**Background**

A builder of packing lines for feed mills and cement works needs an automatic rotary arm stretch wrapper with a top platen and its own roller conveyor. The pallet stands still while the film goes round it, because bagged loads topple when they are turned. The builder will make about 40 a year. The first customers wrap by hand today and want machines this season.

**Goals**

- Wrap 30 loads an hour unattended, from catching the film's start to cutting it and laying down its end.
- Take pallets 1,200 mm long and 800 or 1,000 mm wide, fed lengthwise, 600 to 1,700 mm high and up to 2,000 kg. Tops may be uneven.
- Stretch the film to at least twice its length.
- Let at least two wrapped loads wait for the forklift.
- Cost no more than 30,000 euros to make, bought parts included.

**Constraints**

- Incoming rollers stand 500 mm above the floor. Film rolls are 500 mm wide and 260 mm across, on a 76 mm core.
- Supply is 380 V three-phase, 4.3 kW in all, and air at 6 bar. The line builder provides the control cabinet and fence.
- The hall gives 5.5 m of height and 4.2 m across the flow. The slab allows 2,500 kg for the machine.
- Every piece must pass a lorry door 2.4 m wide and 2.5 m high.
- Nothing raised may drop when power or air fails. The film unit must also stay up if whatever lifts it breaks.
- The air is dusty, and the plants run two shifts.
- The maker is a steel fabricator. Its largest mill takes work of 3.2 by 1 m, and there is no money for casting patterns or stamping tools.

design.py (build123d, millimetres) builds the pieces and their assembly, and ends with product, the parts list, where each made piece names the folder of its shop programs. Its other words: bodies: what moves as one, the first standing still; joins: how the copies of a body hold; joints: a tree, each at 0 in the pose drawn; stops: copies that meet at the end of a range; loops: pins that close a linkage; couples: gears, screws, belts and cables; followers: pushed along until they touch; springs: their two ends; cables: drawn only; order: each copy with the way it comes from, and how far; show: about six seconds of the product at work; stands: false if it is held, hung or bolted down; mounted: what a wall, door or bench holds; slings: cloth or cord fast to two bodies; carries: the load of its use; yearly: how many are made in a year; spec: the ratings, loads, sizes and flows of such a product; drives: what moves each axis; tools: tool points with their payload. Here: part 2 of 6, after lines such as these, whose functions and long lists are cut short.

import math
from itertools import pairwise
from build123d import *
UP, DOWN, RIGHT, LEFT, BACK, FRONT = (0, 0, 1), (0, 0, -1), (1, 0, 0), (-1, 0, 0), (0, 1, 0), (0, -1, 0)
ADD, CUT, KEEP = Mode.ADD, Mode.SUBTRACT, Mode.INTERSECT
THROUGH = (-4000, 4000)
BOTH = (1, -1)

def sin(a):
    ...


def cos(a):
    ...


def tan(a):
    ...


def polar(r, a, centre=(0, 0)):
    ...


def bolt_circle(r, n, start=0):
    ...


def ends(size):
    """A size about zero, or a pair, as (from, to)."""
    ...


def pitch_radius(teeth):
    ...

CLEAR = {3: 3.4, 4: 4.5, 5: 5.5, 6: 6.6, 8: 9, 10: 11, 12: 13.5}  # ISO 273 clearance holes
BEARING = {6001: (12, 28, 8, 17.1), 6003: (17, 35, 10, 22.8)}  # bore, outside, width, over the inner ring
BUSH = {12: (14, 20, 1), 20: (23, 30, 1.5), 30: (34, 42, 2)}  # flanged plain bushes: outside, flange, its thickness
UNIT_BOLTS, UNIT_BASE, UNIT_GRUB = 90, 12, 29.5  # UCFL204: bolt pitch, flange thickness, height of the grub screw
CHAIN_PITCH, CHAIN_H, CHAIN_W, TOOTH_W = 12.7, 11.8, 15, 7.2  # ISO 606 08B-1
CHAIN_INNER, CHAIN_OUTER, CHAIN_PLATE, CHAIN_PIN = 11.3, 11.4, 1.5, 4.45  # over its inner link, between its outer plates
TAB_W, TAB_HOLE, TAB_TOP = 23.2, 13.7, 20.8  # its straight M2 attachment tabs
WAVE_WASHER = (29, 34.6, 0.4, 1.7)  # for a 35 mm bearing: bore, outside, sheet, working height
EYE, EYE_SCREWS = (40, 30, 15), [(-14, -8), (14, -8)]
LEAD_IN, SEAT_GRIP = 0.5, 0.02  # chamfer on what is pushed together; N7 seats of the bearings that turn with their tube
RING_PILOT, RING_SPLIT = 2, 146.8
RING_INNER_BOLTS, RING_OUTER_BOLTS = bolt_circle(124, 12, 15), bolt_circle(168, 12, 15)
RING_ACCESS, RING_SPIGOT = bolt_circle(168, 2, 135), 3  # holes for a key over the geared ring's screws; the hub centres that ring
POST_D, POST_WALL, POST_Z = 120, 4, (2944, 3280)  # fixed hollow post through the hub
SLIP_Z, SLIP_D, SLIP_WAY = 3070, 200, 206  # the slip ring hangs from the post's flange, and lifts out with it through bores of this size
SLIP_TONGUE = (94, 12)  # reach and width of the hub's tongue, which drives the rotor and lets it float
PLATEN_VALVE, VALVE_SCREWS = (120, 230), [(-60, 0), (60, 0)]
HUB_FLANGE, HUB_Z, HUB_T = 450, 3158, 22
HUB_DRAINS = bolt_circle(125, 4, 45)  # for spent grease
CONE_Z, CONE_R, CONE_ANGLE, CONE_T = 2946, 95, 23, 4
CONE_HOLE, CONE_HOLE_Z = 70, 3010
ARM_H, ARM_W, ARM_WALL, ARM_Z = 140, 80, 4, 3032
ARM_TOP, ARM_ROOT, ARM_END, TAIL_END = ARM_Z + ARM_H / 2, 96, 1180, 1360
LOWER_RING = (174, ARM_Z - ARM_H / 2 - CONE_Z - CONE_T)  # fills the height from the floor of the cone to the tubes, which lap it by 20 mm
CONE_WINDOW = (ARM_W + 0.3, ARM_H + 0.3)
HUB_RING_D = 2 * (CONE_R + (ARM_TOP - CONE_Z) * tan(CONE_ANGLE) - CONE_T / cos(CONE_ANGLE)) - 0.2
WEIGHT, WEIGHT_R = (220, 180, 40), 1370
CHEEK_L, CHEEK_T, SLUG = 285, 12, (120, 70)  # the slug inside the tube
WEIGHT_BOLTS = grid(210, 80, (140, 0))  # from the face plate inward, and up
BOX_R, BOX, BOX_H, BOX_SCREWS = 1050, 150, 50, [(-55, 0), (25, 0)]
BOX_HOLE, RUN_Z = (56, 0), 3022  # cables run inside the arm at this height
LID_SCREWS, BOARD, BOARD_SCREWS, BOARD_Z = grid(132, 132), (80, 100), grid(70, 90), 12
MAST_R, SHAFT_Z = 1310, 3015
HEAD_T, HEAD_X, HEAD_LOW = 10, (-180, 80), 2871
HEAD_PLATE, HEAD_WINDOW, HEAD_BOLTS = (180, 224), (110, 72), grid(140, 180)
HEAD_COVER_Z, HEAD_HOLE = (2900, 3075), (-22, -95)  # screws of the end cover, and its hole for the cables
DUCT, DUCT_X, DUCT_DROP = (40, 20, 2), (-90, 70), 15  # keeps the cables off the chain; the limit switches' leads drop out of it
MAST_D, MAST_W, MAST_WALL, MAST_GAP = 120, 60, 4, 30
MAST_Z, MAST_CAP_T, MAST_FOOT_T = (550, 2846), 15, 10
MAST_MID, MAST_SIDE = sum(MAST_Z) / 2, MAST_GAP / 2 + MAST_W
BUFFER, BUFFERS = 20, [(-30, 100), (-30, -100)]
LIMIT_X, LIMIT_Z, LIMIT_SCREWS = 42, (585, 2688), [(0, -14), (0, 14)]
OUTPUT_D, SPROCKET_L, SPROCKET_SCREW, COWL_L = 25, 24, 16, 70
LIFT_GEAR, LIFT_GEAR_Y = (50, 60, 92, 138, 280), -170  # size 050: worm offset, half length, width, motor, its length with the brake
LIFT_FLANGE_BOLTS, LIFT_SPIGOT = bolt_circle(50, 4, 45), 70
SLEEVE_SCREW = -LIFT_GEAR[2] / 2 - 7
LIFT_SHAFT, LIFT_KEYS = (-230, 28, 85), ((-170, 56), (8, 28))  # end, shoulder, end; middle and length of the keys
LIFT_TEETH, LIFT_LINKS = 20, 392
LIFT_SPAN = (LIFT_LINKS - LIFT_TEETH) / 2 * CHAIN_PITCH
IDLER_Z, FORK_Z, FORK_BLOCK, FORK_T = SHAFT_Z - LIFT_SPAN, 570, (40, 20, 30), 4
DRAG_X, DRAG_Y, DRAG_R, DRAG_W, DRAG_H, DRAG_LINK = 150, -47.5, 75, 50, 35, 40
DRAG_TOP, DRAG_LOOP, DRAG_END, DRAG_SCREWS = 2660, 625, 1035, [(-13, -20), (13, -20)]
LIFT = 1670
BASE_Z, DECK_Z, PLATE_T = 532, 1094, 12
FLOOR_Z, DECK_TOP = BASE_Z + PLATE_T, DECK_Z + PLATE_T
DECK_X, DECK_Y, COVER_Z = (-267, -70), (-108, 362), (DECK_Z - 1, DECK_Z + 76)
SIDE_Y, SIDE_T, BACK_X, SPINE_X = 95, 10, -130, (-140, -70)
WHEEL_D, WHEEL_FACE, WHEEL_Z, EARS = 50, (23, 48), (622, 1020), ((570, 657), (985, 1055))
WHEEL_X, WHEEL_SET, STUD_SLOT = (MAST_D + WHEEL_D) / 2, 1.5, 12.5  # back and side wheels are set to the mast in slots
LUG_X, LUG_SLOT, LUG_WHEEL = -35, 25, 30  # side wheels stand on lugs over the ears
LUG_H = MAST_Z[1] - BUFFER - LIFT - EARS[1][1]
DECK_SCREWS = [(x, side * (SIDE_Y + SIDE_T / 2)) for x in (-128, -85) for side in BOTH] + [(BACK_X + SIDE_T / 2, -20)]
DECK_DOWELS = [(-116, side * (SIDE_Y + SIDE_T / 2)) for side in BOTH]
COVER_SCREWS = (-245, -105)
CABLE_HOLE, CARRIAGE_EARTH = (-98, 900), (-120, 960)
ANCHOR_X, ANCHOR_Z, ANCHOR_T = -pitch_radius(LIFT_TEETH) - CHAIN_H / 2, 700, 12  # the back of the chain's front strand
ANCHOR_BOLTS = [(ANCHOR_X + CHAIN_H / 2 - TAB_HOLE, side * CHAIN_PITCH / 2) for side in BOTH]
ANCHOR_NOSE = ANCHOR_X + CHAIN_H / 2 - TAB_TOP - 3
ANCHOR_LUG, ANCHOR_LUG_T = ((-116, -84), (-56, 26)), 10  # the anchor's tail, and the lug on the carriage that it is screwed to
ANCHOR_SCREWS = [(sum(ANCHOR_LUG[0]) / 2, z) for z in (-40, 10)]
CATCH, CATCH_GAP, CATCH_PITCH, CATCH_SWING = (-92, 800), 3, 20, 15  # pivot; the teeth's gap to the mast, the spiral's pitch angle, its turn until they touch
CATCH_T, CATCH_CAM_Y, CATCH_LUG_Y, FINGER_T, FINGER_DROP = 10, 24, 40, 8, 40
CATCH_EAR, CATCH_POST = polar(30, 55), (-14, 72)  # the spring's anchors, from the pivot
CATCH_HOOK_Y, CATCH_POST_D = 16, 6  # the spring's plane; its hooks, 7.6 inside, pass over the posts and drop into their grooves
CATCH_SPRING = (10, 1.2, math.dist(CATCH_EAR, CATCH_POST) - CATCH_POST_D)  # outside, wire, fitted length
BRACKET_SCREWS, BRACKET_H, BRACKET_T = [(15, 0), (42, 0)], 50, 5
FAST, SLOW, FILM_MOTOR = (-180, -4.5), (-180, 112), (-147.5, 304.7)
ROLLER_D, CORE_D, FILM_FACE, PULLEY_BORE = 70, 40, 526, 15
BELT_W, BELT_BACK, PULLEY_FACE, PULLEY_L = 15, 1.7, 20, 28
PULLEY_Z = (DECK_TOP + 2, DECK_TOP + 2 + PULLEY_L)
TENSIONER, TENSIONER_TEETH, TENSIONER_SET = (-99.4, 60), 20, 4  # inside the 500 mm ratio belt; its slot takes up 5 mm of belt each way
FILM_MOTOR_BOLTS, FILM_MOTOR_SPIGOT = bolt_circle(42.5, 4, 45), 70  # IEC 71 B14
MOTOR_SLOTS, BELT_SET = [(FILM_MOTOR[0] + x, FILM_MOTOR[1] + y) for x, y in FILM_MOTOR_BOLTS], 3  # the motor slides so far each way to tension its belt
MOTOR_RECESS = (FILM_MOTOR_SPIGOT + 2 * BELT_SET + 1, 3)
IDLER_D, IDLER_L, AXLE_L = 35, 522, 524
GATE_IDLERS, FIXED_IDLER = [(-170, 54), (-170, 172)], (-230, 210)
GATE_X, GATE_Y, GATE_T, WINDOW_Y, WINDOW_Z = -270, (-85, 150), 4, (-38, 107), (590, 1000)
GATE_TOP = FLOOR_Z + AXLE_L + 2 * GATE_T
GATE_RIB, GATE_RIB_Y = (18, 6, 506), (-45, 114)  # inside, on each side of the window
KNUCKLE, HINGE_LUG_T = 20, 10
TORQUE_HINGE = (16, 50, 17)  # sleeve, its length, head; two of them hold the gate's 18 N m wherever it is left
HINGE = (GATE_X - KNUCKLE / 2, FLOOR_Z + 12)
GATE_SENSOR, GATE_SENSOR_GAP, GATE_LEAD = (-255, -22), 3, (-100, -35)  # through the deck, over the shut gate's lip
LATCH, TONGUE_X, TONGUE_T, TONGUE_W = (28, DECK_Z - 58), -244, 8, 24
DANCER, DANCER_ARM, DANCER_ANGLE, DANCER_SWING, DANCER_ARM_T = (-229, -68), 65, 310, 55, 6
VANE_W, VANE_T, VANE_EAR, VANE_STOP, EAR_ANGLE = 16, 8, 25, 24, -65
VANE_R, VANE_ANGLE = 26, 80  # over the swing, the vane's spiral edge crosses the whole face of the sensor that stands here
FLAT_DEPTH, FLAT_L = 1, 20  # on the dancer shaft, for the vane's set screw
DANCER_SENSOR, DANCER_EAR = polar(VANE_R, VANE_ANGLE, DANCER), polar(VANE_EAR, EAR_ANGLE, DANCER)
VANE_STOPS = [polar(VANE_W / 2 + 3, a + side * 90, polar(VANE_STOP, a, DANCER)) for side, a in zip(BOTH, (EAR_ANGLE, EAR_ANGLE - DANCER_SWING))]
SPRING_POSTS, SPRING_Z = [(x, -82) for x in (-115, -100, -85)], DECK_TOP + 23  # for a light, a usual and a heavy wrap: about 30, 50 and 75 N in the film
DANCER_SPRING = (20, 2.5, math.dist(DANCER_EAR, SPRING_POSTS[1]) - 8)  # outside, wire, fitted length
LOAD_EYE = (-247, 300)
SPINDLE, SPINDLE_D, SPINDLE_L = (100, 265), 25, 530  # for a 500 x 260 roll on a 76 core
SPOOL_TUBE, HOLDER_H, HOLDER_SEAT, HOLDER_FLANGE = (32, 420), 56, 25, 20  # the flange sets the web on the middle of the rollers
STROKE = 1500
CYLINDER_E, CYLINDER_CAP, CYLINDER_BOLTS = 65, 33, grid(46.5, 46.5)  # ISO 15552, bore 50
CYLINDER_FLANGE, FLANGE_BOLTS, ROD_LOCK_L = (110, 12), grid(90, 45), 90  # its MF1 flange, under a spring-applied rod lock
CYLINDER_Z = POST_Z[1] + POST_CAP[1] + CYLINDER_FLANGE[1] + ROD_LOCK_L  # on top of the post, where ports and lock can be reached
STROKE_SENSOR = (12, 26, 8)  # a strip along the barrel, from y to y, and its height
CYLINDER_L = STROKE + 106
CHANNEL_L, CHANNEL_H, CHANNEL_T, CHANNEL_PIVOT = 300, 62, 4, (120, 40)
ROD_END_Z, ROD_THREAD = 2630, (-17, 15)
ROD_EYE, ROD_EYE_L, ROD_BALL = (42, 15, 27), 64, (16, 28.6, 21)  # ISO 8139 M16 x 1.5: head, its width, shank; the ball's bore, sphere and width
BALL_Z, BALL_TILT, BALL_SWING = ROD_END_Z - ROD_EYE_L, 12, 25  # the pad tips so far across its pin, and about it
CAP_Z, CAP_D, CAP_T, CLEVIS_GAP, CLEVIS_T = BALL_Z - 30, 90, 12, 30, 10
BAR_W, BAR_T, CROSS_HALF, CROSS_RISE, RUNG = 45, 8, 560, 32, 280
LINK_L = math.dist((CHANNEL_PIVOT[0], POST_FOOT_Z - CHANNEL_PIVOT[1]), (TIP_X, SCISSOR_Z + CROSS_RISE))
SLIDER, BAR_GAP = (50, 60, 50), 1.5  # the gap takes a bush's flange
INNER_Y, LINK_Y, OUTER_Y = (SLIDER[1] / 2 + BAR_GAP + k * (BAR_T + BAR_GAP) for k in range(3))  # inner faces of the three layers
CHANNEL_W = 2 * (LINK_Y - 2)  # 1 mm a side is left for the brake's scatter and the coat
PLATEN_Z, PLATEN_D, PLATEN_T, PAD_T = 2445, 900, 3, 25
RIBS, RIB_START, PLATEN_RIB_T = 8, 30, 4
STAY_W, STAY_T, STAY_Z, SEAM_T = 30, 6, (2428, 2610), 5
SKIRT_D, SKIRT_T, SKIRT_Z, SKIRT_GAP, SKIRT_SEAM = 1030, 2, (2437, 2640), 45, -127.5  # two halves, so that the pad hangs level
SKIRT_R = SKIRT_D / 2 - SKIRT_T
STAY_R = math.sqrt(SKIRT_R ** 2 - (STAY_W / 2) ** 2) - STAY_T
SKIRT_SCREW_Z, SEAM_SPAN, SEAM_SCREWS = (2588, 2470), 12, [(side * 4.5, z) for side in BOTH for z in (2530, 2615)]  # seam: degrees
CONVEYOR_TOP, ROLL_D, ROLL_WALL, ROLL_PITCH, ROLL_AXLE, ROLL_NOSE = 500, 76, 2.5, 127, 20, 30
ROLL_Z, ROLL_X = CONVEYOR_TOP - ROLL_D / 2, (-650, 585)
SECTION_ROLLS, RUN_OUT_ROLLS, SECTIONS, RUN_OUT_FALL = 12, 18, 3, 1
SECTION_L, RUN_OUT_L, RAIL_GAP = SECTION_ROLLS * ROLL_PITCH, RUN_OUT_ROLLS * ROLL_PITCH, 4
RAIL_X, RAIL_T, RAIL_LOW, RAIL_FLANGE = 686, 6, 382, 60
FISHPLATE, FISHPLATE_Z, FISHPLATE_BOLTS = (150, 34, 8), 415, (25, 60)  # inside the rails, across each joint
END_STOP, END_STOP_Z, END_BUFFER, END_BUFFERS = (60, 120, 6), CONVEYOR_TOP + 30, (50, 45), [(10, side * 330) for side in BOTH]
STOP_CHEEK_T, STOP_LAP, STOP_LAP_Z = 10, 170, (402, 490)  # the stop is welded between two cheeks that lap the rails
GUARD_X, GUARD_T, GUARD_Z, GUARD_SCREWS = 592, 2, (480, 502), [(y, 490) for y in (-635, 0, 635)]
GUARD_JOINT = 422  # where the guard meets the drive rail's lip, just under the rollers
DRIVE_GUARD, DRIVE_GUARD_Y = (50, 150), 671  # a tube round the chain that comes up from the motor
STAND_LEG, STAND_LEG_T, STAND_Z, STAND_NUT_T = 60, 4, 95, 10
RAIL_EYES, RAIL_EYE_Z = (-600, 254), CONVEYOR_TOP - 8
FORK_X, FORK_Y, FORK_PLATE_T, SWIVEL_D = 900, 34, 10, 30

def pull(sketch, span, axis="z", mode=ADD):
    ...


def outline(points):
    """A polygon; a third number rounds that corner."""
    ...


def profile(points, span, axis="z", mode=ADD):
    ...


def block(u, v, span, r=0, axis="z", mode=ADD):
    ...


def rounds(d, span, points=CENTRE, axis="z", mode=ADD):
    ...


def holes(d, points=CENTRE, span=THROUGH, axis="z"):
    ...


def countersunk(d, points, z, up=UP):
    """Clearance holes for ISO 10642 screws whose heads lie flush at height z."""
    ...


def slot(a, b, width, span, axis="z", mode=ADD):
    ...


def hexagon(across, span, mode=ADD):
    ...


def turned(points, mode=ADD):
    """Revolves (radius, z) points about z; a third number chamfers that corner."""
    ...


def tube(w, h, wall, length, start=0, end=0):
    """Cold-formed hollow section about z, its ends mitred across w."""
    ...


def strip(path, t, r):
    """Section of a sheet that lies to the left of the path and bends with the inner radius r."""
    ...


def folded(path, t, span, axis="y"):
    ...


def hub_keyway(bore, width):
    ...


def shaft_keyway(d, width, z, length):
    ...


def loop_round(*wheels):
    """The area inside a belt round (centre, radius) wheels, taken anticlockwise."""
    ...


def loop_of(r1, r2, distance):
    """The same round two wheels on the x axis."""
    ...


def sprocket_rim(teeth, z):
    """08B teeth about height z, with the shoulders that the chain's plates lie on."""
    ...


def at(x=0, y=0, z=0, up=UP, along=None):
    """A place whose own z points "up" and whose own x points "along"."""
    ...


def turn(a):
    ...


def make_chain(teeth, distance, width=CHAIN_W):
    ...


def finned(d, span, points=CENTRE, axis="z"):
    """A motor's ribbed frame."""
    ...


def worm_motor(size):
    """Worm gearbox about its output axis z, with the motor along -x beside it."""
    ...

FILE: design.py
def make_platen_valve():
    with BuildPart() as p:
        block(140, 50, (0, 30), 3)
        for x in (-36, -12, 12, 36):  # dump valve, 5/3 valve, regulator, the rod lock's valve
            block((x - 11, x + 11), 30, (30, 62), 3)
        holes(CLEAR[5], VALVE_SCREWS)
    return p.part


# Arm
def make_hub_flange():  # about its seat for the slewing ring, which lies downward here
    with BuildPart() as p:
        rounds(HUB_FLANGE, (0, HUB_T))
        rounds(2 * RING_SPLIT + 0.2, (-RING_SPIGOT, 0))
        holes(SLIP_WAY)
        holes(12, RING_OUTER_BOLTS)
        holes(6, HUB_DRAINS)
    return p.part


def make_hub_cone():
    rise = HUB_Z - CONE_Z - CONE_T * sin(CONE_ANGLE)
    with BuildPart() as p:
        section = outline(strip([(POST_D / 2 + 3, 0), (CONE_R, 0), (CONE_R + rise * tan(CONE_ANGLE), rise)], CONE_T, 2 * CONE_T))
        revolve(section.moved(Plane.XZ.location), Axis.Z)
        block(CONE_WINDOW[0], tuple(ARM_Z - CONE_Z + z for z in ends(CONE_WINDOW[1])), THROUGH, 2 * ARM_WALL, "x", CUT)
        holes(CONE_HOLE, [(0, CONE_HOLE_Z - CONE_Z)], axis="y")
    return p.part


def make_upper_hub_ring():  # ties the tops of the two arm tubes together
    with BuildPart() as p:
        rounds(HUB_RING_D, (0, 10))
        holes(SLIP_WAY)
        block((-SLIP_WAY / 2 - 5, -SLIP_TONGUE[0]), SLIP_TONGUE[1], (0, 10), 2)
    return p.part


def make_lower_hub_ring():  # takes the thrust of their undersides
    with BuildPart() as p:
        rounds(LOWER_RING[0], (0, LOWER_RING[1]))
        holes(POST_D + 6)
    return p.part


def make_arm_tube():
    middle = (ARM_ROOT + ARM_END) / 2
    with BuildPart() as p:
        tube(ARM_H, ARM_W, ARM_WALL, ARM_END - ARM_ROOT, CONE_ANGLE)
        holes(50, [(RUN_Z - ARM_Z, BOX_R - middle)], (0, ARM_W), "y")
        holes(28, [(0, BOX_R + BOX_HOLE[0] - middle)], (0, ARM_H), "x")
        holes(4, [(y, BOX_R - middle + x) for x, y in BOX_SCREWS], (0, ARM_H), "x")
    return p.part


def make_tail_tube():
    with BuildPart() as p:
        tube(ARM_H, ARM_W, ARM_WALL, TAIL_END - ARM_ROOT, CONE_ANGLE)
        holes(CLEAR[12], [(z, WEIGHT_R - x - (ARM_ROOT + TAIL_END) / 2) for x, z in WEIGHT_BOLTS], axis="y")
    return p.part


def make_weight_face():
    with BuildPart() as p:
        block(WEIGHT[0], WEIGHT[1], (0, WEIGHT[2]), 12)
    return p.part


def make_weight_cheek():
    with BuildPart() as p:
        profile([(0, -ARM_H / 2), (CHEEK_L, -ARM_H / 2, 8), (CHEEK_L, ARM_H / 2, 8), (0, ARM_H / 2)], (0, CHEEK_T))
        holes(CLEAR[12], WEIGHT_BOLTS)
    return p.part


def make_weight_slug():
    with BuildPart() as p:
        block(SLUG[0], SLUG[1], (0, CHEEK_L))
        holes(CLEAR[12], [(z, x) for x, z in WEIGHT_BOLTS], axis="y")
    return p.part


def make_junction_box():
    with BuildPart() as p:
        block(BOX, BOX, (0, BOX_H - 6), 8)
        block(BOX - 6, BOX - 6, (3, BOX_H), 5, mode=CUT)
        rounds(14, (0, BOX_H - 6), LID_SCREWS)
        rounds(8, (0, BOARD_Z), BOARD_SCREWS)
        holes(4, LID_SCREWS, (BOX_H - 20, BOX_H))
        holes(3, BOARD_SCREWS, (3, BOARD_Z))
        holes(CLEAR[4], BOX_SCREWS)
        holes(28, [BOX_HOLE])
    return p.part


def make_junction_box_lid():
    with BuildPart() as p:
        block(BOX, BOX, (0, 6), 8)
        fillet(p.edges().group_by(Axis.Z)[-1], 2)
        block(BOX - 34, BOX - 6, (0, 3), 3, mode=CUT)
        holes(CLEAR[4], LID_SCREWS)
    return p.part


def make_sensor_board():
    with BuildPart() as p:
        block(*BOARD, (0, 1.6))
        holes(3.2, BOARD_SCREWS)
    return p.part


def head_cheek():
    top, low = ARM_TOP - SHAFT_Z, HEAD_LOW - SHAFT_Z
    profile([(HEAD_X[0], top), (HEAD_X[0], top - ARM_H), (-HEAD_X[1], low), (HEAD_X[1], low), (HEAD_X[1], top)], (0, HEAD_T))
    holes(5, [(z - SHAFT_Z, HEAD_T / 2) for z in HEAD_COVER_Z], (HEAD_X[1] - 14, HEAD_X[1]), "x")


def make_motor_cheek():
    with BuildPart() as p:
        head_cheek()
        holes(LIFT_SPIGOT + 0.4)
        holes(8, LIFT_FLANGE_BOLTS)
    return p.part


def make_bearing_cheek():
    with BuildPart() as p:
        head_cheek()
        holes(36)
        holes(10, bolt_circle(UNIT_BOLTS / 2, 2))
    return p.part


def make_head_roof():
    with BuildPart() as p:
        block((ARM_END - MAST_R, HEAD_X[1]), ARM_W, (0, 6))
    return p.part


def make_head_plate():
    with BuildPart() as p:
        block(*HEAD_PLATE, (0, HEAD_T), 10)
        block(*HEAD_WINDOW, THROUGH, 6, mode=CUT)
        holes(CLEAR[12], HEAD_BOLTS)
    return p.part


def make_cable_duct():
    with BuildPart() as p:
        tube(*DUCT, DUCT_X[1] - DUCT_X[0])
        holes(12, [(0, DUCT_DROP - sum(DUCT_X) / 2)], (-DUCT[0], 0), "x")
    return p.part


def make_duct_bush():
    w, h, wall = DUCT
    with BuildPart() as p:
        block(w, h, (0, 3), 2 * wall)
        block(w - 2 * wall, h - 2 * wall, (-8, 0), wall)
        block(w - 2 * wall - 1, h - 2 * wall - 1, THROUGH, wall, mode=CUT)
    return p.part


def make_head_cover():
    with BuildPart() as p:
        block(ARM_W + 2 * HEAD_T, (HEAD_LOW + 2 - SHAFT_Z, ARM_TOP - SHAFT_Z), (0, 2), 3)
        holes(CLEAR[5], [(side * (ARM_W + HEAD_T) / 2, z - SHAFT_Z) for side in BOTH for z in HEAD_COVER_Z])
        holes(32, [HEAD_HOLE])
    return p.part


# Mast and lift
def make_mast_tube():
    with BuildPart() as p:
        tube(MAST_D, MAST_W, MAST_WALL, MAST_Z[1] - MAST_Z[0])
    return p.part


def make_mast_sensor_tube():
    with BuildPart() as p:
        add(make_mast_tube())
        holes(4, [(LIMIT_X + x, z + dz - MAST_MID) for z in LIMIT_Z for x, dz in LIMIT_SCREWS], (-MAST_W, 0), "y")
        holes(10, [(LIMIT_X, z - MAST_MID) for z in LIMIT_Z], (-MAST_W, 0), "y")
    return p.part


def make_mast_strip():  # closes the chain's slot from behind
    with BuildPart() as p:
        block(4, MAST_GAP, MAST_Z[1] - MAST_Z[0])
    return p.part


def make_mast_cap():
    with BuildPart() as p:
        block(*HEAD_PLATE, (0, MAST_CAP_T), 10)
        block(*HEAD_WINDOW, THROUGH, 6, mode=CUT)
        holes(12, HEAD_BOLTS)
        holes(6, BUFFERS)
    return p.part


def make_mast_foot():
    with BuildPart() as p:
        block(MAST_D + 20, HEAD_PLATE[1], (0, MAST_FOOT_T), 10)
        holes(CLEAR[10])
        holes(6, BUFFERS)
    return p.part


def make_buffer(d=BUFFER, height=BUFFER, thread=6):
    with BuildPart() as p:
        rounds(d, (0, height))
        rounds(thread, (-10, 0))
    return p.part


def make_limit_switch():
    with BuildPart() as p:
        block(20, 40, (0, 15), 2)
        holes(CLEAR[4], LIMIT_SCREWS)
        holes(8, LIMIT_SCREWS, (6, 15))
    return p.part


def make_lift_motor():
    face = -LIFT_GEAR_Y - ARM_W / 2 - HEAD_T
    with BuildPart() as p:
        worm_motor(LIFT_GEAR)
        turned([(0, 0), (35, 0), (35, face - 10), (62.5, face - 10), (62.5, face), (LIFT_SPIGOT / 2, face), (LIFT_SPIGOT / 2, face + 3, LEAD_IN), (0, face + 3)])
        holes(CLEAR[8], LIFT_FLANGE_BOLTS, (face - 10, face))
        holes(40.2)
    return p.part


def make_lift_motor_cowl():
    offset, half, _, motor, length = LIFT_GEAR
    with BuildPart() as p:
        rounds(motor, (-half - length, -half - length + COWL_L), [(offset, 0)], "x")
        fillet(p.edges().group_by(Axis.X)[0], 14)
        holes(motor - 30, [(offset, 0)], (-half - length + 2, -half - length + COWL_L - 2), "x")
        holes(9, [polar(r, 360 * k / n, (offset, 0)) for r, n in ((20, 8), (38, 16)) for k in range(n)], (-half - length, -half - length + 3), "x")
    return p.part


def make_lift_motor_sleeve():
    with BuildPart() as p:
        rounds(40, (SLEEVE_SCREW - 7, LIFT_GEAR[2] / 2))
        holes(6, [(0, SLEEVE_SCREW)], (0, 30), "y")
        holes(OUTPUT_D)
        hub_keyway(OUTPUT_D, 8)
    return p.part


def make_lift_shaft():
    start, step, end = LIFT_SHAFT
    with BuildPart() as p:
        turned([(0, start), (OUTPUT_D / 2, start, 1), (OUTPUT_D / 2, step, 1), (10, step), (10, end, 1), (0, end)])
        for z, length in LIFT_KEYS:
            shaft_keyway(OUTPUT_D, 8, z, length)
    return p.part


def make_lift_chain():  # as wide as its inner links, and slotted where the connecting link's pins travel
    r, low = pitch_radius(LIFT_TEETH), SHAFT_Z - ANCHOR_Z
    with BuildPart() as p:
        add(make_chain(LIFT_TEETH, LIFT_SPAN, CHAIN_INNER))
        slot((low + CHAIN_PITCH, r), (low - LIFT - CHAIN_PITCH, r), CHAIN_PIN + 0.05, THROUGH, mode=CUT)
        block((low - TAB_W / 2, low + TAB_W / 2), (r, r + CHAIN_H), THROUGH, mode=CUT)  # the link closes it here
    return p.part


def make_idler_sprocket():
    with BuildPart() as p:
        sprocket_rim(LIFT_TEETH, 0)
        holes(26.2)
    return p.part


def make_idler_sprocket_hub():
    with BuildPart() as p:
        rounds(26, FORK_BLOCK[1] - 0.2)
        holes(16)
    return p.part


def make_fork_block():
    with BuildPart() as p:
        block(*FORK_BLOCK[:2], (0, FORK_BLOCK[2]))
        holes(10)
    return p.part


def make_fork_cheek():
    half = FORK_BLOCK[0] / 2
    with BuildPart() as p:
        profile([(-half, FORK_Z + 5 - IDLER_Z), (half, FORK_Z + 5 - IDLER_Z), (half, half, 15), (-half, half, 15)], (0, FORK_T))
        holes(16)
    return p.part


def make_idler_pin():
    half = MAST_GAP / 2 - 0.2
    with BuildPart() as p:
        turned([(0, -half), (7.98, -half, LEAD_IN), (7.98, half, LEAD_IN), (0, half)])
    return p.part


def make_drag_chain_tab():
    with BuildPart() as p:
        profile([(MAST_D / 2 - DRAG_X, -70), (DRAG_W / 2, -40, 5), (DRAG_W / 2, 0, 5), (MAST_D / 2 - DRAG_X, 0)], (0, 6))
        holes(5, DRAG_SCREWS)
    return p.part


def make_drag_chain():
    """Hangs about the centre of its loop, the fixed run on +y."""
    wall, fixed, moving = 1.5, DRAG_TOP - DRAG_LOOP, DRAG_END - DRAG_LOOP

    def band(half):
        a, b = DRAG_R + half, DRAG_R - half
        with BuildSketch() as sketch:
            with BuildLine():
                Polyline((a, 0), (a, fixed), (b, fixed), (b, 0))
                ThreePointArc((b, 0), (0, -b), (-b, 0))
                Polyline((-b, 0), (-b, moving), (-a, moving), (-a, 0))
                ThreePointArc((-a, 0), (0, -a), (a, 0))
            make_face()
        return sketch.sketch

    links = [(side * DRAG_R, z, 0) for side, top in ((1, fixed), (-1, moving)) for z in range(DRAG_LINK // 2, top - DRAG_LINK, DRAG_LINK)]
    links += [(*polar(DRAG_R, a), a) for a in range(195, 360, 30)]
    with BuildPart() as p:
        pull(band(DRAG_H / 2), DRAG_W, "x")
        pull(band(DRAG_H / 2 - wall), DRAG_W - 2 * wall, "x", CUT)
        with BuildSketch(mode=Mode.PRIVATE) as gaps:
            with Locations(*[Pos(y, z) * turn(a) for y, z, a in links]):
                Rectangle(DRAG_H + 4, DRAG_LINK / 2)
        pull(gaps.sketch, DRAG_W - 10, "x", CUT)
        holes(14, [(y, z) for y, z, _ in links], axis="x")
        for side, top in ((1, fixed), (-1, moving)):
            screws = [(x, top + z) for x, z in DRAG_SCREWS]
            holes(CLEAR[5], screws, (side * DRAG_R, side * 2 * DRAG_R), "y")
            holes(12, screws, (0, side * DRAG_R), "y")
    return p.part


# Film carriage
def pulley_radius(teeth):
    return teeth * 5 / 2 / math.pi - 0.57


def roller_seats(span):
    _, outside, _, _ = BEARING[6003]
    holes(outside - 6, [FAST, SLOW])
    holes(outside, [FAST, SLOW], span)  # H7: the outer rings slide
    holes(BUSH[12][0], [DANCER])


def make_carriage_base():
    x, y = SPINDLE
    with BuildPart() as p:
        profile([(HINGE[0] - 22, DECK_Y[0], 8), (-78, DECK_Y[0]), (-78, 122, 10), (x + 60, y - 65, 55), (x + 60, y + 75, 55), (-250, 235, 20), (HINGE[0] - 22, 170, 10)], (0, PLATE_T))
        roller_seats((PLATE_T - BEARING[6003][2], PLATE_T))
        countersunk(5, [FIXED_IDLER], 0, DOWN)
        countersunk(10, [SPINDLE], 0, DOWN)
        block((BACK_X + SIDE_T + 1, 0), ANCHOR_T + 6, THROUGH, 4, mode=CUT)  # lets the unscrewed chain anchor run out below
    return p.part


def make_carriage_deck():
    x, y = TENSIONER
    with BuildPart() as p:
        block(DECK_X, DECK_Y, (0, PLATE_T), 6)
        roller_seats((0, BEARING[6003][2]))
        countersunk(6, DECK_SCREWS, PLATE_T)
        countersunk(5, [FIXED_IDLER], PLATE_T)
        holes(44, [FILM_MOTOR])
        holes(MOTOR_RECESS[0], [FILM_MOTOR], (0, MOTOR_RECESS[1]))
        for u, v in MOTOR_SLOTS:
            slot((u, v - BELT_SET), (u, v + BELT_SET), CLEAR[6], THROUGH, mode=CUT)
        slot((x - TENSIONER_SET, y), (x + TENSIONER_SET, y), STUD_SLOT, THROUGH, mode=CUT)
        block((TONGUE_X - 1, TONGUE_X + 13), (LATCH[0] - 45, LATCH[0] + TONGUE_W / 2 + 3), THROUGH, 2, mode=CUT)
        holes(6, VANE_STOPS)
        holes(5.03, DECK_DOWELS)
        holes(12, [DANCER_SENSOR, GATE_SENSOR])
        holes(16, [GATE_LEAD])
        holes(8, SPRING_POSTS)
        holes(4, [(LOAD_EYE[0] - v, LOAD_EYE[1] + u) for u, v in EYE_SCREWS])
        for edge in DECK_Y:
            holes(5, [(x, PLATE_T / 2) for x in COVER_SCREWS], (edge - 14, edge + 14), "y")
    return p.part


def make_carriage_side():
    (low, lower_top), (upper_low, upper_top) = EARS
    tip = WHEEL_X + 30
    with BuildPart() as p:
        profile([(SPINE_X[0], FLOOR_Z), (-78, FLOOR_Z), (-78, low), (tip, low, 20), (tip, lower_top, 20), (SPINE_X[1], lower_top, 10), (SPINE_X[1], upper_low, 10),
                 (tip, upper_low, 20), (tip, upper_top, 20), (SPINE_X[1], upper_top), (SPINE_X[1], DECK_Z), (SPINE_X[0], DECK_Z)], (0, SIDE_T))
        holes(12.1, [(-WHEEL_X, z) for z in WHEEL_Z])
        for z in WHEEL_Z:
            slot((WHEEL_X - WHEEL_SET, z), (WHEEL_X + WHEEL_SET, z), STUD_SLOT, THROUGH, mode=CUT)
        holes(30, [CABLE_HOLE])
        holes(20, [CATCH, *((x, ANCHOR_Z + z) for x, z in ANCHOR_SCREWS)])  # pass the screws of catch and chain anchor
        holes(5, [(DECK_DOWELS[0][0], SIDE_T / 2)], (DECK_Z - 12, DECK_Z), "y")
        holes(6, [(x, DRAG_END - BRACKET_H / 2) for x, _ in BRACKET_SCREWS])
        holes(6, [(x, SIDE_T / 2) for x, y in DECK_SCREWS if y > SIDE_Y], (DECK_Z - 17, DECK_Z), "y")
    return p.part


def make_carriage_back():
    with BuildPart() as p:
        block(2 * SIDE_Y, (FLOOR_Z, DECK_Z), (0, SIDE_T))
        holes(6, [(DECK_SCREWS[-1][1], SIDE_T / 2)], (DECK_Z - 17, DECK_Z), "y")
    return p.part


def make_wheel_lug():
    with BuildPart() as p:
        block(44, (-LUG_SLOT, LUG_H), (0, SIDE_T), 4)
        block(SIDE_T + 0.6, (-2 * LUG_SLOT, 0), THROUGH, mode=CUT)
        slot((-WHEEL_SET, LUG_WHEEL), (WHEEL_SET, LUG_WHEEL), STUD_SLOT, THROUGH, mode=CUT)
    return p.part


def wheel_stud(low, high):
    with BuildPart() as p:
        turned([(0, -25), (6, -25, LEAD_IN), (6, 0), (11, 0), (11, low - 0.2), (8, low - 0.2), (8, high), (0, high)])
        hexagon(6, (high - 6, high), CUT)
    return p.part


def make_guide_wheel_stud():
    return wheel_stud(*WHEEL_FACE)


def make_belt_idler_stud():
    return wheel_stud(PULLEY_Z[1] - DECK_TOP, PULLEY_Z[1] + PULLEY_FACE - DECK_TOP)


def make_guide_wheel():
    with BuildPart() as p:
        turned([(8.05, WHEEL_FACE[0]), (WHEEL_D / 2, WHEEL_FACE[0], 1), (WHEEL_D / 2, WHEEL_FACE[1], 1), (8.05, WHEEL_FACE[1])])
    return p.part


def make_anchor_lug():
    (_, front), height = ANCHOR_LUG
    with BuildPart() as p:
        block((BACK_X + SIDE_T, front), height, (0, ANCHOR_LUG_T))
        holes(CLEAR[10], ANCHOR_SCREWS)
    return p.part


def make_chain_anchor():
    (back, front), (low, top) = ANCHOR_LUG
    with BuildPart() as p:
        profile([(back, low, 6), (front, low, 6), (ANCHOR_X - 0.5, -16), (ANCHOR_X - 0.5, 16), (front, top, 6), (back, top, 6)], (0, ANCHOR_T))
        block((ANCHOR_NOSE, 0), 200, (CHAIN_OUTER, ANCHOR_T), mode=CUT)  # the nose fits between the link's plates
        holes(CLEAR[4], ANCHOR_BOLTS)
        holes(10, ANCHOR_SCREWS)
    return p.part

def make_chain_attachment():
    """The connecting link that closes the chain, with a tab on each of its plates."""
    x = ANCHOR_X + CHAIN_H / 2
    with BuildPart() as p:
        for side in BOTH:
            block((x - TAB_TOP, x + CHAIN_H / 2), TAB_W, (side * CHAIN_OUTER / 2, side * (CHAIN_OUTER / 2 + CHAIN_PLATE)), 4)
        rounds(CHAIN_PIN, 17, [(x, z) for _, z in ANCHOR_BOLTS])
        holes(CLEAR[4], ANCHOR_BOLTS)
    return p.part


def make_catch_lug():
    back = BACK_X + SIDE_T - CATCH[0]
    with BuildPart() as p:
        profile([(back, -22), (16, -22, 14), (16, 22, 14), (back, 22)], (0, CATCH_T))
        holes(12)
    return p.part


def make_catch_spring_lug():
    back, (x, z) = BACK_X + SIDE_T - CATCH[0], CATCH_POST
    with BuildPart() as p:
        profile([(back, -22), (16, -22, 14), (16, 22, 14), (x + 12, z + 12, 8), (back, z + 12)], (0, CATCH_T))
        holes(10)
        holes(CATCH_POST_D, [CATCH_POST])
    return p.part


def make_catch_cam():
    reach = (-CATCH[0] - MAST_D / 2 - CATCH_GAP) / cos(CATCH_PITCH)
    tips = {a: reach * math.exp(tan(CATCH_PITCH) * math.radians(-a - CATCH_PITCH)) for a in range(-65, 10, 10)}
    teeth = [q for a, r in tips.items() for q in (polar(r - 1.5, a - 3), polar(r, a))]
    with BuildPart() as p:
        profile([(0, 0), (0, -20), *teeth, polar(20, 30)], (0, CATCH_T))
        rounds(SWIVEL_D + 18, (0, CATCH_T))
        slot((0, 0), CATCH_EAR, 16, (0, CATCH_T))
        holes(SWIVEL_D + 0.4)
        holes(CATCH_POST_D, [CATCH_EAR])
    return p.part


def make_catch_finger():
    with BuildPart() as p:
        pull(loop_round(((0, 0), SWIVEL_D / 2 + 6), ((ANCHOR_X - CATCH[0] - 6, -FINGER_DROP), 6)), (0, FINGER_T))
        holes(SWIVEL_D + 0.4)
    return p.part


def make_drag_chain_bracket():
    near, far = -SIDE_Y - SIDE_T, DRAG_Y - 2 * DRAG_R - DRAG_H / 2
    with BuildPart() as p:
        folded([(DRAG_X + DRAG_W / 2, far), (66, far), (66, near), (0, near)], BRACKET_T, BRACKET_H, "z")
        holes(CLEAR[6], BRACKET_SCREWS, axis="y")
        holes(5, [(DRAG_X + x, z + BRACKET_H / 2) for x, z in DRAG_SCREWS], axis="y")
    return p.part


def make_roller_core():
    half, (bore, _, width, _) = (DECK_Z - FLOOR_Z) / 2, BEARING[6003]
    top, shoulder = PULLEY_Z[1] + PULLEY_L - DECK_Z + half, half - WAVE_WASHER[3]
    with BuildPart() as p:
        turned([(0, -half - width), (bore / 2, -half - width, LEAD_IN), (bore / 2, -half), (11, -half), (11, 8 - half), (CORE_D / 2, 8 - half, 1), (CORE_D / 2, half - 8, 1), (11, half - 8),
                (11, shoulder), (bore / 2, shoulder), (bore / 2, half + PLATE_T + 2, LEAD_IN), (PULLEY_BORE / 2, half + PLATE_T + 2), (PULLEY_BORE / 2, top, LEAD_IN), (0, top)])
        shaft_keyway(PULLEY_BORE, 5, top - PULLEY_L, 50)
    return p.part


def make_roller_cover():
    with BuildPart() as p:
        turned([(CORE_D / 2, -FILM_FACE / 2), (ROLLER_D / 2, -FILM_FACE / 2, 2), (ROLLER_D / 2, FILM_FACE / 2, 2), (CORE_D / 2, FILM_FACE / 2)])
    return p.part


def pulley_rim(teeth):
    r, rim = pulley_radius(teeth), (PULLEY_FACE - BELT_W) / 2 - 1
    rounds(2 * r, (0, PULLEY_FACE))
    holes(3.2, bolt_circle(r - 0.6, teeth, 180 / teeth))
    for span in ((0, rim), (PULLEY_FACE - rim, PULLEY_FACE)):
        rounds(2 * r + 4.6, span)


def make_pulley(teeth, bore, hub):
    with BuildPart() as p:
        pulley_rim(teeth)
        rounds(hub, (PULLEY_FACE, PULLEY_L))
        holes(bore)
        hub_keyway(bore, 5)
        holes(5, [(0, (PULLEY_FACE + PULLEY_L) / 2)], (0, hub), "y")
    return p.part


def make_belt_idler():
    with BuildPart() as p:
        pulley_rim(TENSIONER_TEETH)
        holes(16.1)
    return p.part


def make_belt(*pulleys):
    """Round (centre, teeth) pulleys, taken anticlockwise."""
    with BuildPart() as p:
        pull(loop_round(*((centre, pulley_radius(teeth) + BELT_BACK) for centre, teeth in pulleys)), BELT_W)
        pull(loop_round(*((centre, pulley_radius(teeth)) for centre, teeth in pulleys)), BELT_W, mode=CUT)
    return p.part


def make_film_motor():
    with BuildPart() as p:
        turned([(0, -213), (69, -213, 10), (69, -150), (0, -150)])
        finned(138, (-150, -22))
        turned([(0, -22), (60, -22), (52.5, -11), (52.5, 0), (FILM_MOTOR_SPIGOT / 2, 0), (FILM_MOTOR_SPIGOT / 2, 2.5, LEAD_IN), (0, 2.5)])
        block(80, (-115, -35), (50, 108), 6, "x")  # terminal box
        holes(6, FILM_MOTOR_BOLTS, (-11, 0))
        holes(15.2, span=(-40, 3))
    return p.part


def make_film_motor_shaft():
    with BuildPart() as p:
        turned([(0, -39.8), (7.5, -39.8), (7.5, 0), (7, 0), (7, 30, LEAD_IN), (0, 30)])
        slot((0, 8), (0, 25), 5, (4, 9), "x")  # its key
    return p.part


def make_idler_tube():
    _, outside, width, _ = BEARING[6001]
    half, seat = IDLER_L / 2, (outside - SEAT_GRIP) / 2
    with BuildPart() as p:
        turned([(IDLER_D / 2, -half, LEAD_IN), (IDLER_D / 2, half, LEAD_IN), (seat, half, LEAD_IN), (seat, half - width), (IDLER_D / 2 - 5, half - width),
                (IDLER_D / 2 - 5, width - half), (seat, width - half), (seat, -half, LEAD_IN)])
    return p.part


def make_idler_axle(length=AXLE_L):
    bore, _, width, _ = BEARING[6001]
    half, step = length / 2, IDLER_L / 2 - width
    with BuildPart() as p:
        turned([(0, -half), (bore / 2, -half, LEAD_IN), (bore / 2, -step), (7.5, -step), (7.5, step), (bore / 2, step), (bore / 2, half, LEAD_IN), (0, half)])
        for side in BOTH:
            holes(5, span=(side * (half - 16), side * half))
    return p.part


def make_fixed_idler_axle():
    return make_idler_axle(DECK_Z - FLOOR_Z)


def make_gate():
    (x1, y1), (x2, y2) = GATE_IDLERS
    lip, ear = GATE_X + 22, 15
    with BuildPart() as p:
        folded([(x2 + ear, GATE_TOP), (GATE_X, GATE_TOP), (GATE_X, FLOOR_Z), (x2 + ear, FLOOR_Z)], GATE_T, (GATE_Y[0], y2 + ear))
        profile([(GATE_X, GATE_Y[0]), (lip, GATE_Y[0], 4), (lip, y1 - 12), (x1 + ear, y1 - 12, 12), (x1 + ear, y1 + ear, 12), (-222, y1 + ear, 5), (-222, y2 - ear, 5),
                 (x2 + ear, y2 - ear, 12), (x2 + ear, y2 + ear, 12), (-212, y2 + ear, 10), (lip, GATE_Y[1]), (GATE_X, GATE_Y[1])], THROUGH, mode=KEEP)
        block(WINDOW_Y, WINDOW_Z, (GATE_X, GATE_X + GATE_T), 15, "x", CUT)
        holes(18, [LATCH], (GATE_X, GATE_X + GATE_T), "x")
        countersunk(5, GATE_IDLERS, GATE_TOP)
        countersunk(5, GATE_IDLERS, FLOOR_Z, DOWN)
    return p.part


def make_gate_rib():
    with BuildPart() as p:
        block(*GATE_RIB)
    return p.part


def make_gate_knuckle():
    with BuildPart() as p:
        rounds(KNUCKLE, GATE_Y)
        holes(TORQUE_HINGE[0])
    return p.part


def make_hinge_lug():
    with BuildPart() as p:
        profile([(-14, FLOOR_Z - HINGE[1]), (14, FLOOR_Z - HINGE[1]), (14, 14, 13), (-14, 14, 13)], (0, HINGE_LUG_T))
        holes(TORQUE_HINGE[2])
    return p.part


def make_torque_hinge_head():
    _, length, head = TORQUE_HINGE
    with BuildPart() as p:
        turned([(0, -length), (5, -length), (5, 0), (head / 2, 0, LEAD_IN), (head / 2, HINGE_LUG_T, LEAD_IN), (0, HINGE_LUG_T)])
    return p.part


def make_torque_hinge_sleeve():
    d, length, _ = TORQUE_HINGE
    with BuildPart() as p:
        turned([(5.02, -length), (d / 2, -length, LEAD_IN), (d / 2, -0.5), (5.02, -0.5)])
    return p.part


def make_gate_sill():  # the open gate lies on it
    with BuildPart() as p:
        block(10, HINGE[1] + KNUCKLE / 2 - FLOOR_Z, GATE_Y)
    return p.part


def make_latch_body():
    with BuildPart() as p:
        turned([(5.05, -22), (9, -22, LEAD_IN), (9, 0), (15, 0), (15, 4, 1), (5.05, 4)])
    return p.part


def make_latch_knob():
    inner = GATE_X - TONGUE_X
    with BuildPart() as p:
        turned([(0, inner), (7, inner), (7, -22.2), (5, -22.2), (5, 4.2), (13, 4.2), (13, 9), (0, 9)])
        block(9, 36, (9, 22), 4)
        block(8, 8, (inner - TONGUE_T, inner), 1)
        holes(5, span=(inner - TONGUE_T, inner + 12))
    return p.part


def make_latch_tongue():
    with BuildPart() as p:
        block(TONGUE_W, (-TONGUE_W / 2, DECK_Z + 8 - LATCH[1]), (0, TONGUE_T), 6)
        block(8.2, 8.2, THROUGH, 1, mode=CUT)
    return p.part


def make_dancer_shaft():
    low, high = FLOOR_Z + BUSH[12][2] + 0.1, DECK_Z - BUSH[12][2] - 0.7
    with BuildPart() as p:
        turned([(0, low - 10), (6, low - 10, LEAD_IN), (6, low), (8, low), (8, high), (6, high), (6, PULLEY_Z[0] + VANE_T + 1, LEAD_IN), (0, PULLEY_Z[0] + VANE_T + 1)])
        slot((0, PULLEY_Z[0] + VANE_T / 2), (0, PULLEY_Z[0] + FLAT_L - VANE_T / 2), VANE_T, (6 - FLAT_DEPTH, 6), "x", CUT)
    return p.part


def make_dancer_arm():
    with BuildPart() as p:
        pull(loop_of(14.5, 10, DANCER_ARM), (0, DANCER_ARM_T))
        holes(16.4)
        countersunk(5, [(DANCER_ARM, 0)], DANCER_ARM_T)
    return p.part


def make_dancer_vane():
    edge = [polar(VANE_R + 12 * (k - 0.5), VANE_ANGLE + k * DANCER_SWING) for k in (-0.25, 0.5, 1.25)]
    ear = polar(VANE_EAR, EAR_ANGLE)
    with BuildPart() as p:
        with BuildSketch():
            with BuildLine():
                Polyline(edge[-1], (0, 0), edge[0])
                ThreePointArc(*edge)
            make_face()
        extrude(amount=VANE_T, dir=UP)
        rounds(29, (0, VANE_T))
        slot((0, 0), ear, VANE_W, (0, VANE_T))
        holes(12.05)
        holes(8, [ear])
        holes(5, [(0, VANE_T / 2)], (-15, 0), "x")
    return p.part


def make_spring_anchor():
    with BuildPart() as p:
        rounds(8, (-VANE_T, 28))
        hexagon(13, (0, 2))
        rounds(11, (28, 30))
    return p.part


def make_spring_post(reach):
    """Its groove, so far from its seat, takes a hook."""
    r = CATCH_POST_D / 2
    with BuildPart() as p:
        turned([(0, -8), (r, -8, LEAD_IN), (r, reach - 1), (r - 1, reach - 1), (r - 1, reach + 1), (r, reach + 1), (r, reach + 3, LEAD_IN), (0, reach + 3)])
        hexagon(8, (0, 2))
    return p.part


def tension_spring(outside, wire, length):
    with BuildPart() as p:
        rounds(outside, (0, length))
        holes(outside - 2 * wire)
    return p.part


def make_dancer_spring():
    return tension_spring(*DANCER_SPRING)


def make_catch_spring():
    return tension_spring(*CATCH_SPRING)


def make_carriage_cover():
    (x0, x1), (y0, y1), (low, top), t = DECK_X, DECK_Y, COVER_Z, 2
    with BuildPart() as p:
        folded([(x0, low), (x0, top), (x1, top), (x1, low)], t, (y0 + 2 * t, y1 - 2 * t))
        folded([(y0, low), (y0, top), (y1, top), (y1, low)], t, (x0 + 2 * t, x1 - 2 * t), "x")
        for x in (x0 - t, x1):  # the long flanges close the corners
            block((x, x + t), (y0 - t, y1 + t), (low, top - 2 * t))
        for y in (y0 - t, y1):
            block((x0 + 0.5, x1 - 0.5), (y, y + t), (low, top - 2 * t))
        holes(CLEAR[5], [(x, DECK_Z + PLATE_T / 2) for x in COVER_SCREWS], axis="y")
    return p.part


def make_film_spindle():
    with BuildPart() as p:
        turned([(0, 0), (SPINDLE_D / 2, 0, LEAD_IN), (SPINDLE_D / 2, SPINDLE_L, 3), (0, SPINDLE_L)])
        holes(10, span=(0, 24))
    return p.part


def make_spool_tube():
    r, length = SPOOL_TUBE[0] / 2, SPOOL_TUBE[1]
    with BuildPart() as p:
        turned([(r - 3, 0), (r, 0, LEAD_IN), (r, HOLDER_SEAT + 1), (r + 1, HOLDER_SEAT + 2), (r + 1, length - HOLDER_SEAT - 2), (r, length - HOLDER_SEAT - 1), (r, length, LEAD_IN), (r - 3, length)])
    return p.part


def make_lower_core_holder():
    seat, bore = SPOOL_TUBE[0] / 2 - 0.045, SPINDLE_D / 2 + 0.1
    with BuildPart() as p:
        turned([(bore, 0, 1), (55, 0, 1), (55, HOLDER_FLANGE, 1), (37.5, HOLDER_FLANGE), (37.5, 44), (30, HOLDER_H), (seat, HOLDER_H, 1), (seat, HOLDER_H - HOLDER_SEAT), (bore, HOLDER_H - HOLDER_SEAT)])
    return p.part


def make_upper_core_holder():
    seat, bore = SPOOL_TUBE[0] / 2 - 0.045, SPINDLE_D / 2 + 0.1
    with BuildPart() as p:
        turned([(seat, 0, 1), (37.5, 0, 3), (37.5, 30), (26, HOLDER_H), (bore, HOLDER_H, 1), (bore, HOLDER_SEAT), (seat, HOLDER_SEAT)])
    return p.part


# Top platen
def make_platen_cylinder():
    (length, t), (left, right, height), side = CYLINDER_FLANGE, STROKE_SENSOR, (CYLINDER_E - 1) / 2
    barrel, seat = (CYLINDER_CAP, CYLINDER_L - CYLINDER_CAP), -ROD_LOCK_L - t
    with BuildPart() as p:
        block(2 * side, 2 * side, (0, CYLINDER_L), 8)
        for x, y in ((-side, 0), (side, 0), (0, -side), (0, side)):  # the profile's flutes
            block((x - 3, x + 3) if x else 22, (y - 3, y + 3) if y else 22, barrel, mode=CUT)
        for z in (0, CYLINDER_L - CYLINDER_CAP):
            block(CYLINDER_E, CYLINDER_E, (z, z + CYLINDER_CAP), 5)
            rounds(16, (30, 53), [(0, z + CYLINDER_CAP / 2)], "x")  # G1/4 pilot checks with flow controls, screwed into the ports
        block((side - 1, side + height), (left, right), barrel)
        block(CYLINDER_E, CYLINDER_E, (-ROD_LOCK_L, 0), 8)
        rounds(12, (30, 48), [(0, -ROD_LOCK_L / 2)], "x")  # air frees the lock
        block(length, CYLINDER_E, (seat, -ROD_LOCK_L), 8)
        turned([(0, seat - 8), (20, seat - 8, LEAD_IN), (20, seat), (0, seat)])
        holes(50, span=barrel)
        holes(20.1, span=(seat - 8, CYLINDER_CAP))
        holes(CLEAR[8], FLANGE_BOLTS, (seat, -ROD_LOCK_L))
    return p.part


def make_platen_rod():
    piston = CYLINDER_CAP + STROKE
    tip, shoulder = (ROD_END_Z + z - CYLINDER_Z for z in ROD_THREAD)
    with BuildPart() as p:
        turned([(0, tip), (8, tip, 1), (8, shoulder), (10, shoulder, 1), (10, piston), (24.95, piston), (24.95, CYLINDER_L - CYLINDER_CAP), (0, CYLINDER_L - CYLINDER_CAP)])
    return p.part


def scissor_channel():
    half = CHANNEL_W / 2
    folded([(-half, CHANNEL_H), (-half, 0), (half, 0), (half, CHANNEL_H)], CHANNEL_T, CHANNEL_L, "x")
    profile([(-CHANNEL_L / 2, 0), (CHANNEL_L / 2, 0), (CHANNEL_L / 2, CHANNEL_H, 20), (-CHANNEL_L / 2, CHANNEL_H, 20)], CHANNEL_W, "y", KEEP)
    holes(BUSH[12][0], [(side * CHANNEL_PIVOT[0], CHANNEL_PIVOT[1]) for side in BOTH], axis="y")


def make_scissor_channel():
    with BuildPart() as p:
        scissor_channel()
        holes(21)
        holes(CLEAR[8], CYLINDER_BOLTS)
    return p.part


def make_rod_channel():  # clamped on the rod's thread, between the nut and the rod eye
    with BuildPart() as p:
        scissor_channel()
        holes(16.5)
    return p.part


def scissor_bar(start, end, bushed, screwed):
    with BuildPart() as p:
        slot((start, 0), (end, 0), BAR_W, (0, BAR_T))
        for d, stations in ((BUSH[12][0], bushed), (8.4, screwed)):
            if stations:
                holes(d, [(x, 0) for x in stations])
    return p.part


def make_inner_cross_bar():
    return scissor_bar(-CROSS_HALF, CROSS_HALF, (-CROSS_HALF, 0, CROSS_HALF), (-RUNG, RUNG))


def make_outer_cross_bar():
    return scissor_bar(-CROSS_HALF, CROSS_HALF, (0,), (-CROSS_HALF, CROSS_HALF))


def make_plain_link():
    return scissor_bar(0, LINK_L, (), (0, LINK_L))


def make_bushed_link():
    return scissor_bar(0, LINK_L, (LINK_L,), (0,))


def scissor_pin(half):
    with BuildPart() as p:
        turned([(0, -half), (6, -half, LEAD_IN), (6, half, LEAD_IN), (0, half)])
        for side in BOTH:
            holes(8, span=(side * (half - 16), side * half))
    return p.part


def make_scissor_rung():
    return scissor_pin(INNER_Y)


def make_short_scissor_pin():
    return scissor_pin(LINK_Y)


def make_long_scissor_pin():
    return scissor_pin(OUTER_Y)


def make_scissor_slider():  # keeps the cross centred on the rod
    with BuildPart() as p:
        block(*SLIDER)
        holes(BUSH[20][0])
        for side in BOTH:
            holes(10, span=(0, side * SLIDER[1]), axis="y")
    return p.part


def make_rod_eye():
    """About its ball, with the pin along x."""
    head, width, shank = ROD_EYE
    with BuildPart() as p:
        rounds(head, width, axis="x")
        block(width, 22, (0, 32))
        turned([(0, 30), (7.5, 30), (11, 36), (11, ROD_EYE_L - 8), (shank / 2, ROD_EYE_L - 8), (shank / 2, ROD_EYE_L, LEAD_IN), (0, ROD_EYE_L)])
        Sphere(ROD_BALL[1] / 2 + 0.05, rotation=(0, 90, 0), mode=CUT)
        holes(16, span=(ROD_EYE_L - 28, ROD_EYE_L))
    return p.part


def make_rod_eye_ball():
    bore, sphere, width = ROD_BALL
    with BuildPart() as p:
        Sphere(sphere / 2, rotation=(0, 90, 0))
        block(width, 2 * sphere, 2 * sphere, mode=KEEP)
        holes(bore, axis="x")
    return p.part


def make_ball_spacer():
    r, length = ROD_BALL[0] / 2, (CLEVIS_GAP - ROD_BALL[2]) / 2 - 0.1
    with BuildPart() as p:
        turned([(r + 0.1, 0, 0.3), (r + 3, 0, 0.3), (r + 3, length, 0.3), (r + 0.1, length, 0.3)])
    return p.part


def make_platen_lug():
    with BuildPart() as p:
        profile([(-25, CAP_Z - BALL_Z), (25, CAP_Z - BALL_Z), (18, 20, 16), (-18, 20, 16)], (0, CLEVIS_T))
        holes(ROD_BALL[0])
    return p.part


def make_platen_cap():
    with BuildPart() as p:
        rounds(CAP_D, (0, CAP_T))
    return p.part


def make_platen_hub():
    with BuildPart() as p:
        rounds(CAP_D, (0, CAP_Z - CAP_T - PLATEN_Z - PLATEN_T))
        holes(CAP_D - 8)
    return p.part


def make_platen_rib():
    with BuildPart() as p:
        profile([(CAP_D / 2, 0), (STAY_R, 0), (STAY_R, 12), (STAY_R - 14, 12), (STAY_R - 14, 32), (STAY_R, 32), (STAY_R, 110), (CAP_D / 2, CAP_Z - PLATEN_Z - PLATEN_T)], (0, PLATEN_RIB_T))
        holes(56, [(x, 50) for x in (210, 310, 410)])
    return p.part


def make_platen_plate():
    with BuildPart() as p:
        rounds(PLATEN_D, (0, PLATEN_T))
    return p.part


def make_platen_pad():
    with BuildPart() as p:
        rounds(PLATEN_D - 20, (0, PAD_T))
    return p.part


def make_skirt_stay():
    with BuildPart() as p:
        block(STAY_W, (0, STAY_Z[1] - STAY_Z[0]), (0, STAY_T), 6)
        holes(6, [(0, z - STAY_Z[0]) for z in SKIRT_SCREW_Z])
    return p.part


def rolled(r, t, span, start, end):
    revolve(outline([(r, span[0]), (r + t, span[0]), (r + t, span[1]), (r, span[1])]).moved(turn(start) * Plane.XZ.location), Axis.Z, end - start)


def radial_holes(d, r, places):
    with Locations(*[turn(a) * at(r, 0, z, RIGHT) for a, z in places]):
        Cylinder(d / 2, 20, mode=CUT)


def make_platen_skirt():
    gap = math.degrees(SKIRT_GAP / SKIRT_D)
    with BuildPart() as p:
        rolled(SKIRT_R, SKIRT_T, (0, SKIRT_Z[1] - SKIRT_Z[0]), gap, 180 - gap)
        radial_holes(CLEAR[6], SKIRT_R, [((RIB_START - SKIRT_SEAM + 360 * k / RIBS) % 180, z - SKIRT_Z[0]) for k in range(RIBS // 2) for z in SKIRT_SCREW_Z])
        radial_holes(CLEAR[5], SKIRT_R, [(a % 180, z - SKIRT_Z[0]) for a, z in SEAM_SCREWS])
    return p.part


def make_seam_plate():
    with BuildPart() as p:
        rolled(SKIRT_R - SEAM_T, SEAM_T, (SEAM_SCREWS[0][1] - SKIRT_Z[0] - 20, SKIRT_Z[1] - SKIRT_Z[0]), -SEAM_SPAN / 2, SEAM_SPAN / 2)
        radial_holes(5, SKIRT_R, [(a, z - SKIRT_Z[0]) for a, z in SEAM_SCREWS])
    return p.part


# Roller conveyor
def roller_stations(count):
    return [(count - 1) / 2 * ROLL_PITCH - k * ROLL_PITCH for k in range(count)]


def rail(count, flange=RAIL_FLANGE, lip=(), fall=0):
    """The right-hand rail, about its outer face at the height of the axles. It is open above, so that each roller lifts out."""
    low, length = RAIL_LOW - ROLL_Z, count * ROLL_PITCH
    folded([*((-flange, z - ROLL_Z) for z in lip), (-flange, low), (0, low), (0, CONVEYOR_TOP - ROLL_Z)], RAIL_T, length - RAIL_GAP)
    holes(CLEAR[10], [(y, 0) for y in roller_stations(count)], axis="x")
    level = [(length / 2 - y - (CONVEYOR_TOP - FISHPLATE_Z) * sin(fall), FISHPLATE_Z + y * sin(fall) - ROLL_Z) for y in FISHPLATE_BOLTS]
    holes(CLEAR[10], [(side * y, z) for side in BOTH for y, z in level], (-RAIL_T, 0), "x")


def make_drive_rail():  # its wide flange and lip close the chains in from below
    with BuildPart() as p:
        rail(SECTION_ROLLS, RAIL_X - GUARD_X, [GUARD_JOINT - 1])
        block((-RAIL_X, 2 - STAND_LEG), (DRIVE_GUARD_Y - DRIVE_GUARD[1] / 2 - 2, SECTION_L), THROUGH, 5, mode=CUT)
        holes(5, [(y, z - ROLL_Z) for y, z in GUARD_SCREWS], axis="x")
    return p.part


def make_sensor_rail():
    with BuildPart() as p:
        rail(SECTION_ROLLS)
        holes(4, [(u - y, RAIL_EYE_Z - ROLL_Z + v) for y in RAIL_EYES for u, v in EYE_SCREWS], axis="x")
    return p.part


def make_run_out_rail():
    with BuildPart() as p:
        rail(RUN_OUT_ROLLS, fall=RUN_OUT_FALL)
    return p.part


def make_fishplate():
    with BuildPart() as p:
        block(*FISHPLATE[:2], (0, FISHPLATE[2]), 4)
        holes(10, [(side * y, 0) for side in BOTH for y in FISHPLATE_BOLTS])
    return p.part


def make_end_stop():
    with BuildPart() as p:
        tube(*END_STOP, 2 * RAIL_X)
        holes(10, END_BUFFERS, (0, END_STOP[0]), "x")
    return p.part


def make_stop_cheek():
    """From the end of the rail inward, and up."""
    (low, high), back = STOP_LAP_Z, -END_STOP[0] - 8
    foot, top = (END_STOP_Z + z for z in ends(END_STOP[1] + 16))
    with BuildPart() as p:
        profile([(back, foot, 8), (-8, low, 8), (STOP_LAP, low, 8), (STOP_LAP, high, 8), (8 + top - high, high, 20), (8, top, 8), (back, top, 8)], (0, STOP_CHEEK_T))
        holes(34, [((ROLL_PITCH - RAIL_GAP) / 2, ROLL_Z)])  # for the screw of the last roller
    return p.part


def make_chain_guard():
    """A cap whose inner wall drops between the rollers like a comb, and whose ends are folded down."""
    (low, top), inner, end = GUARD_Z, GUARD_X - RAIL_X, (SECTION_L - RAIL_GAP) / 2 - GUARD_T
    with BuildPart() as p:
        folded([(inner, GUARD_JOINT + 1), (inner, top), (0, top), (0, low)], GUARD_T, 2 * (end - 2 * GUARD_T))
        folded([(-end, RAIL_LOW + RAIL_T + 6), (-end, top), (end, top), (end, RAIL_LOW + RAIL_T + 6)], GUARD_T, (inner + RAIL_T + 3, -RAIL_T - FISHPLATE[2] - 3), "x")
        for y in roller_stations(SECTION_ROLLS):
            slot((y, RAIL_LOW), (y, ROLL_Z), ROLL_NOSE + 4, (inner - GUARD_T, inner), "x", CUT)
        holes(CLEAR[5], GUARD_SCREWS, (0, GUARD_T), "x")
    return p.part
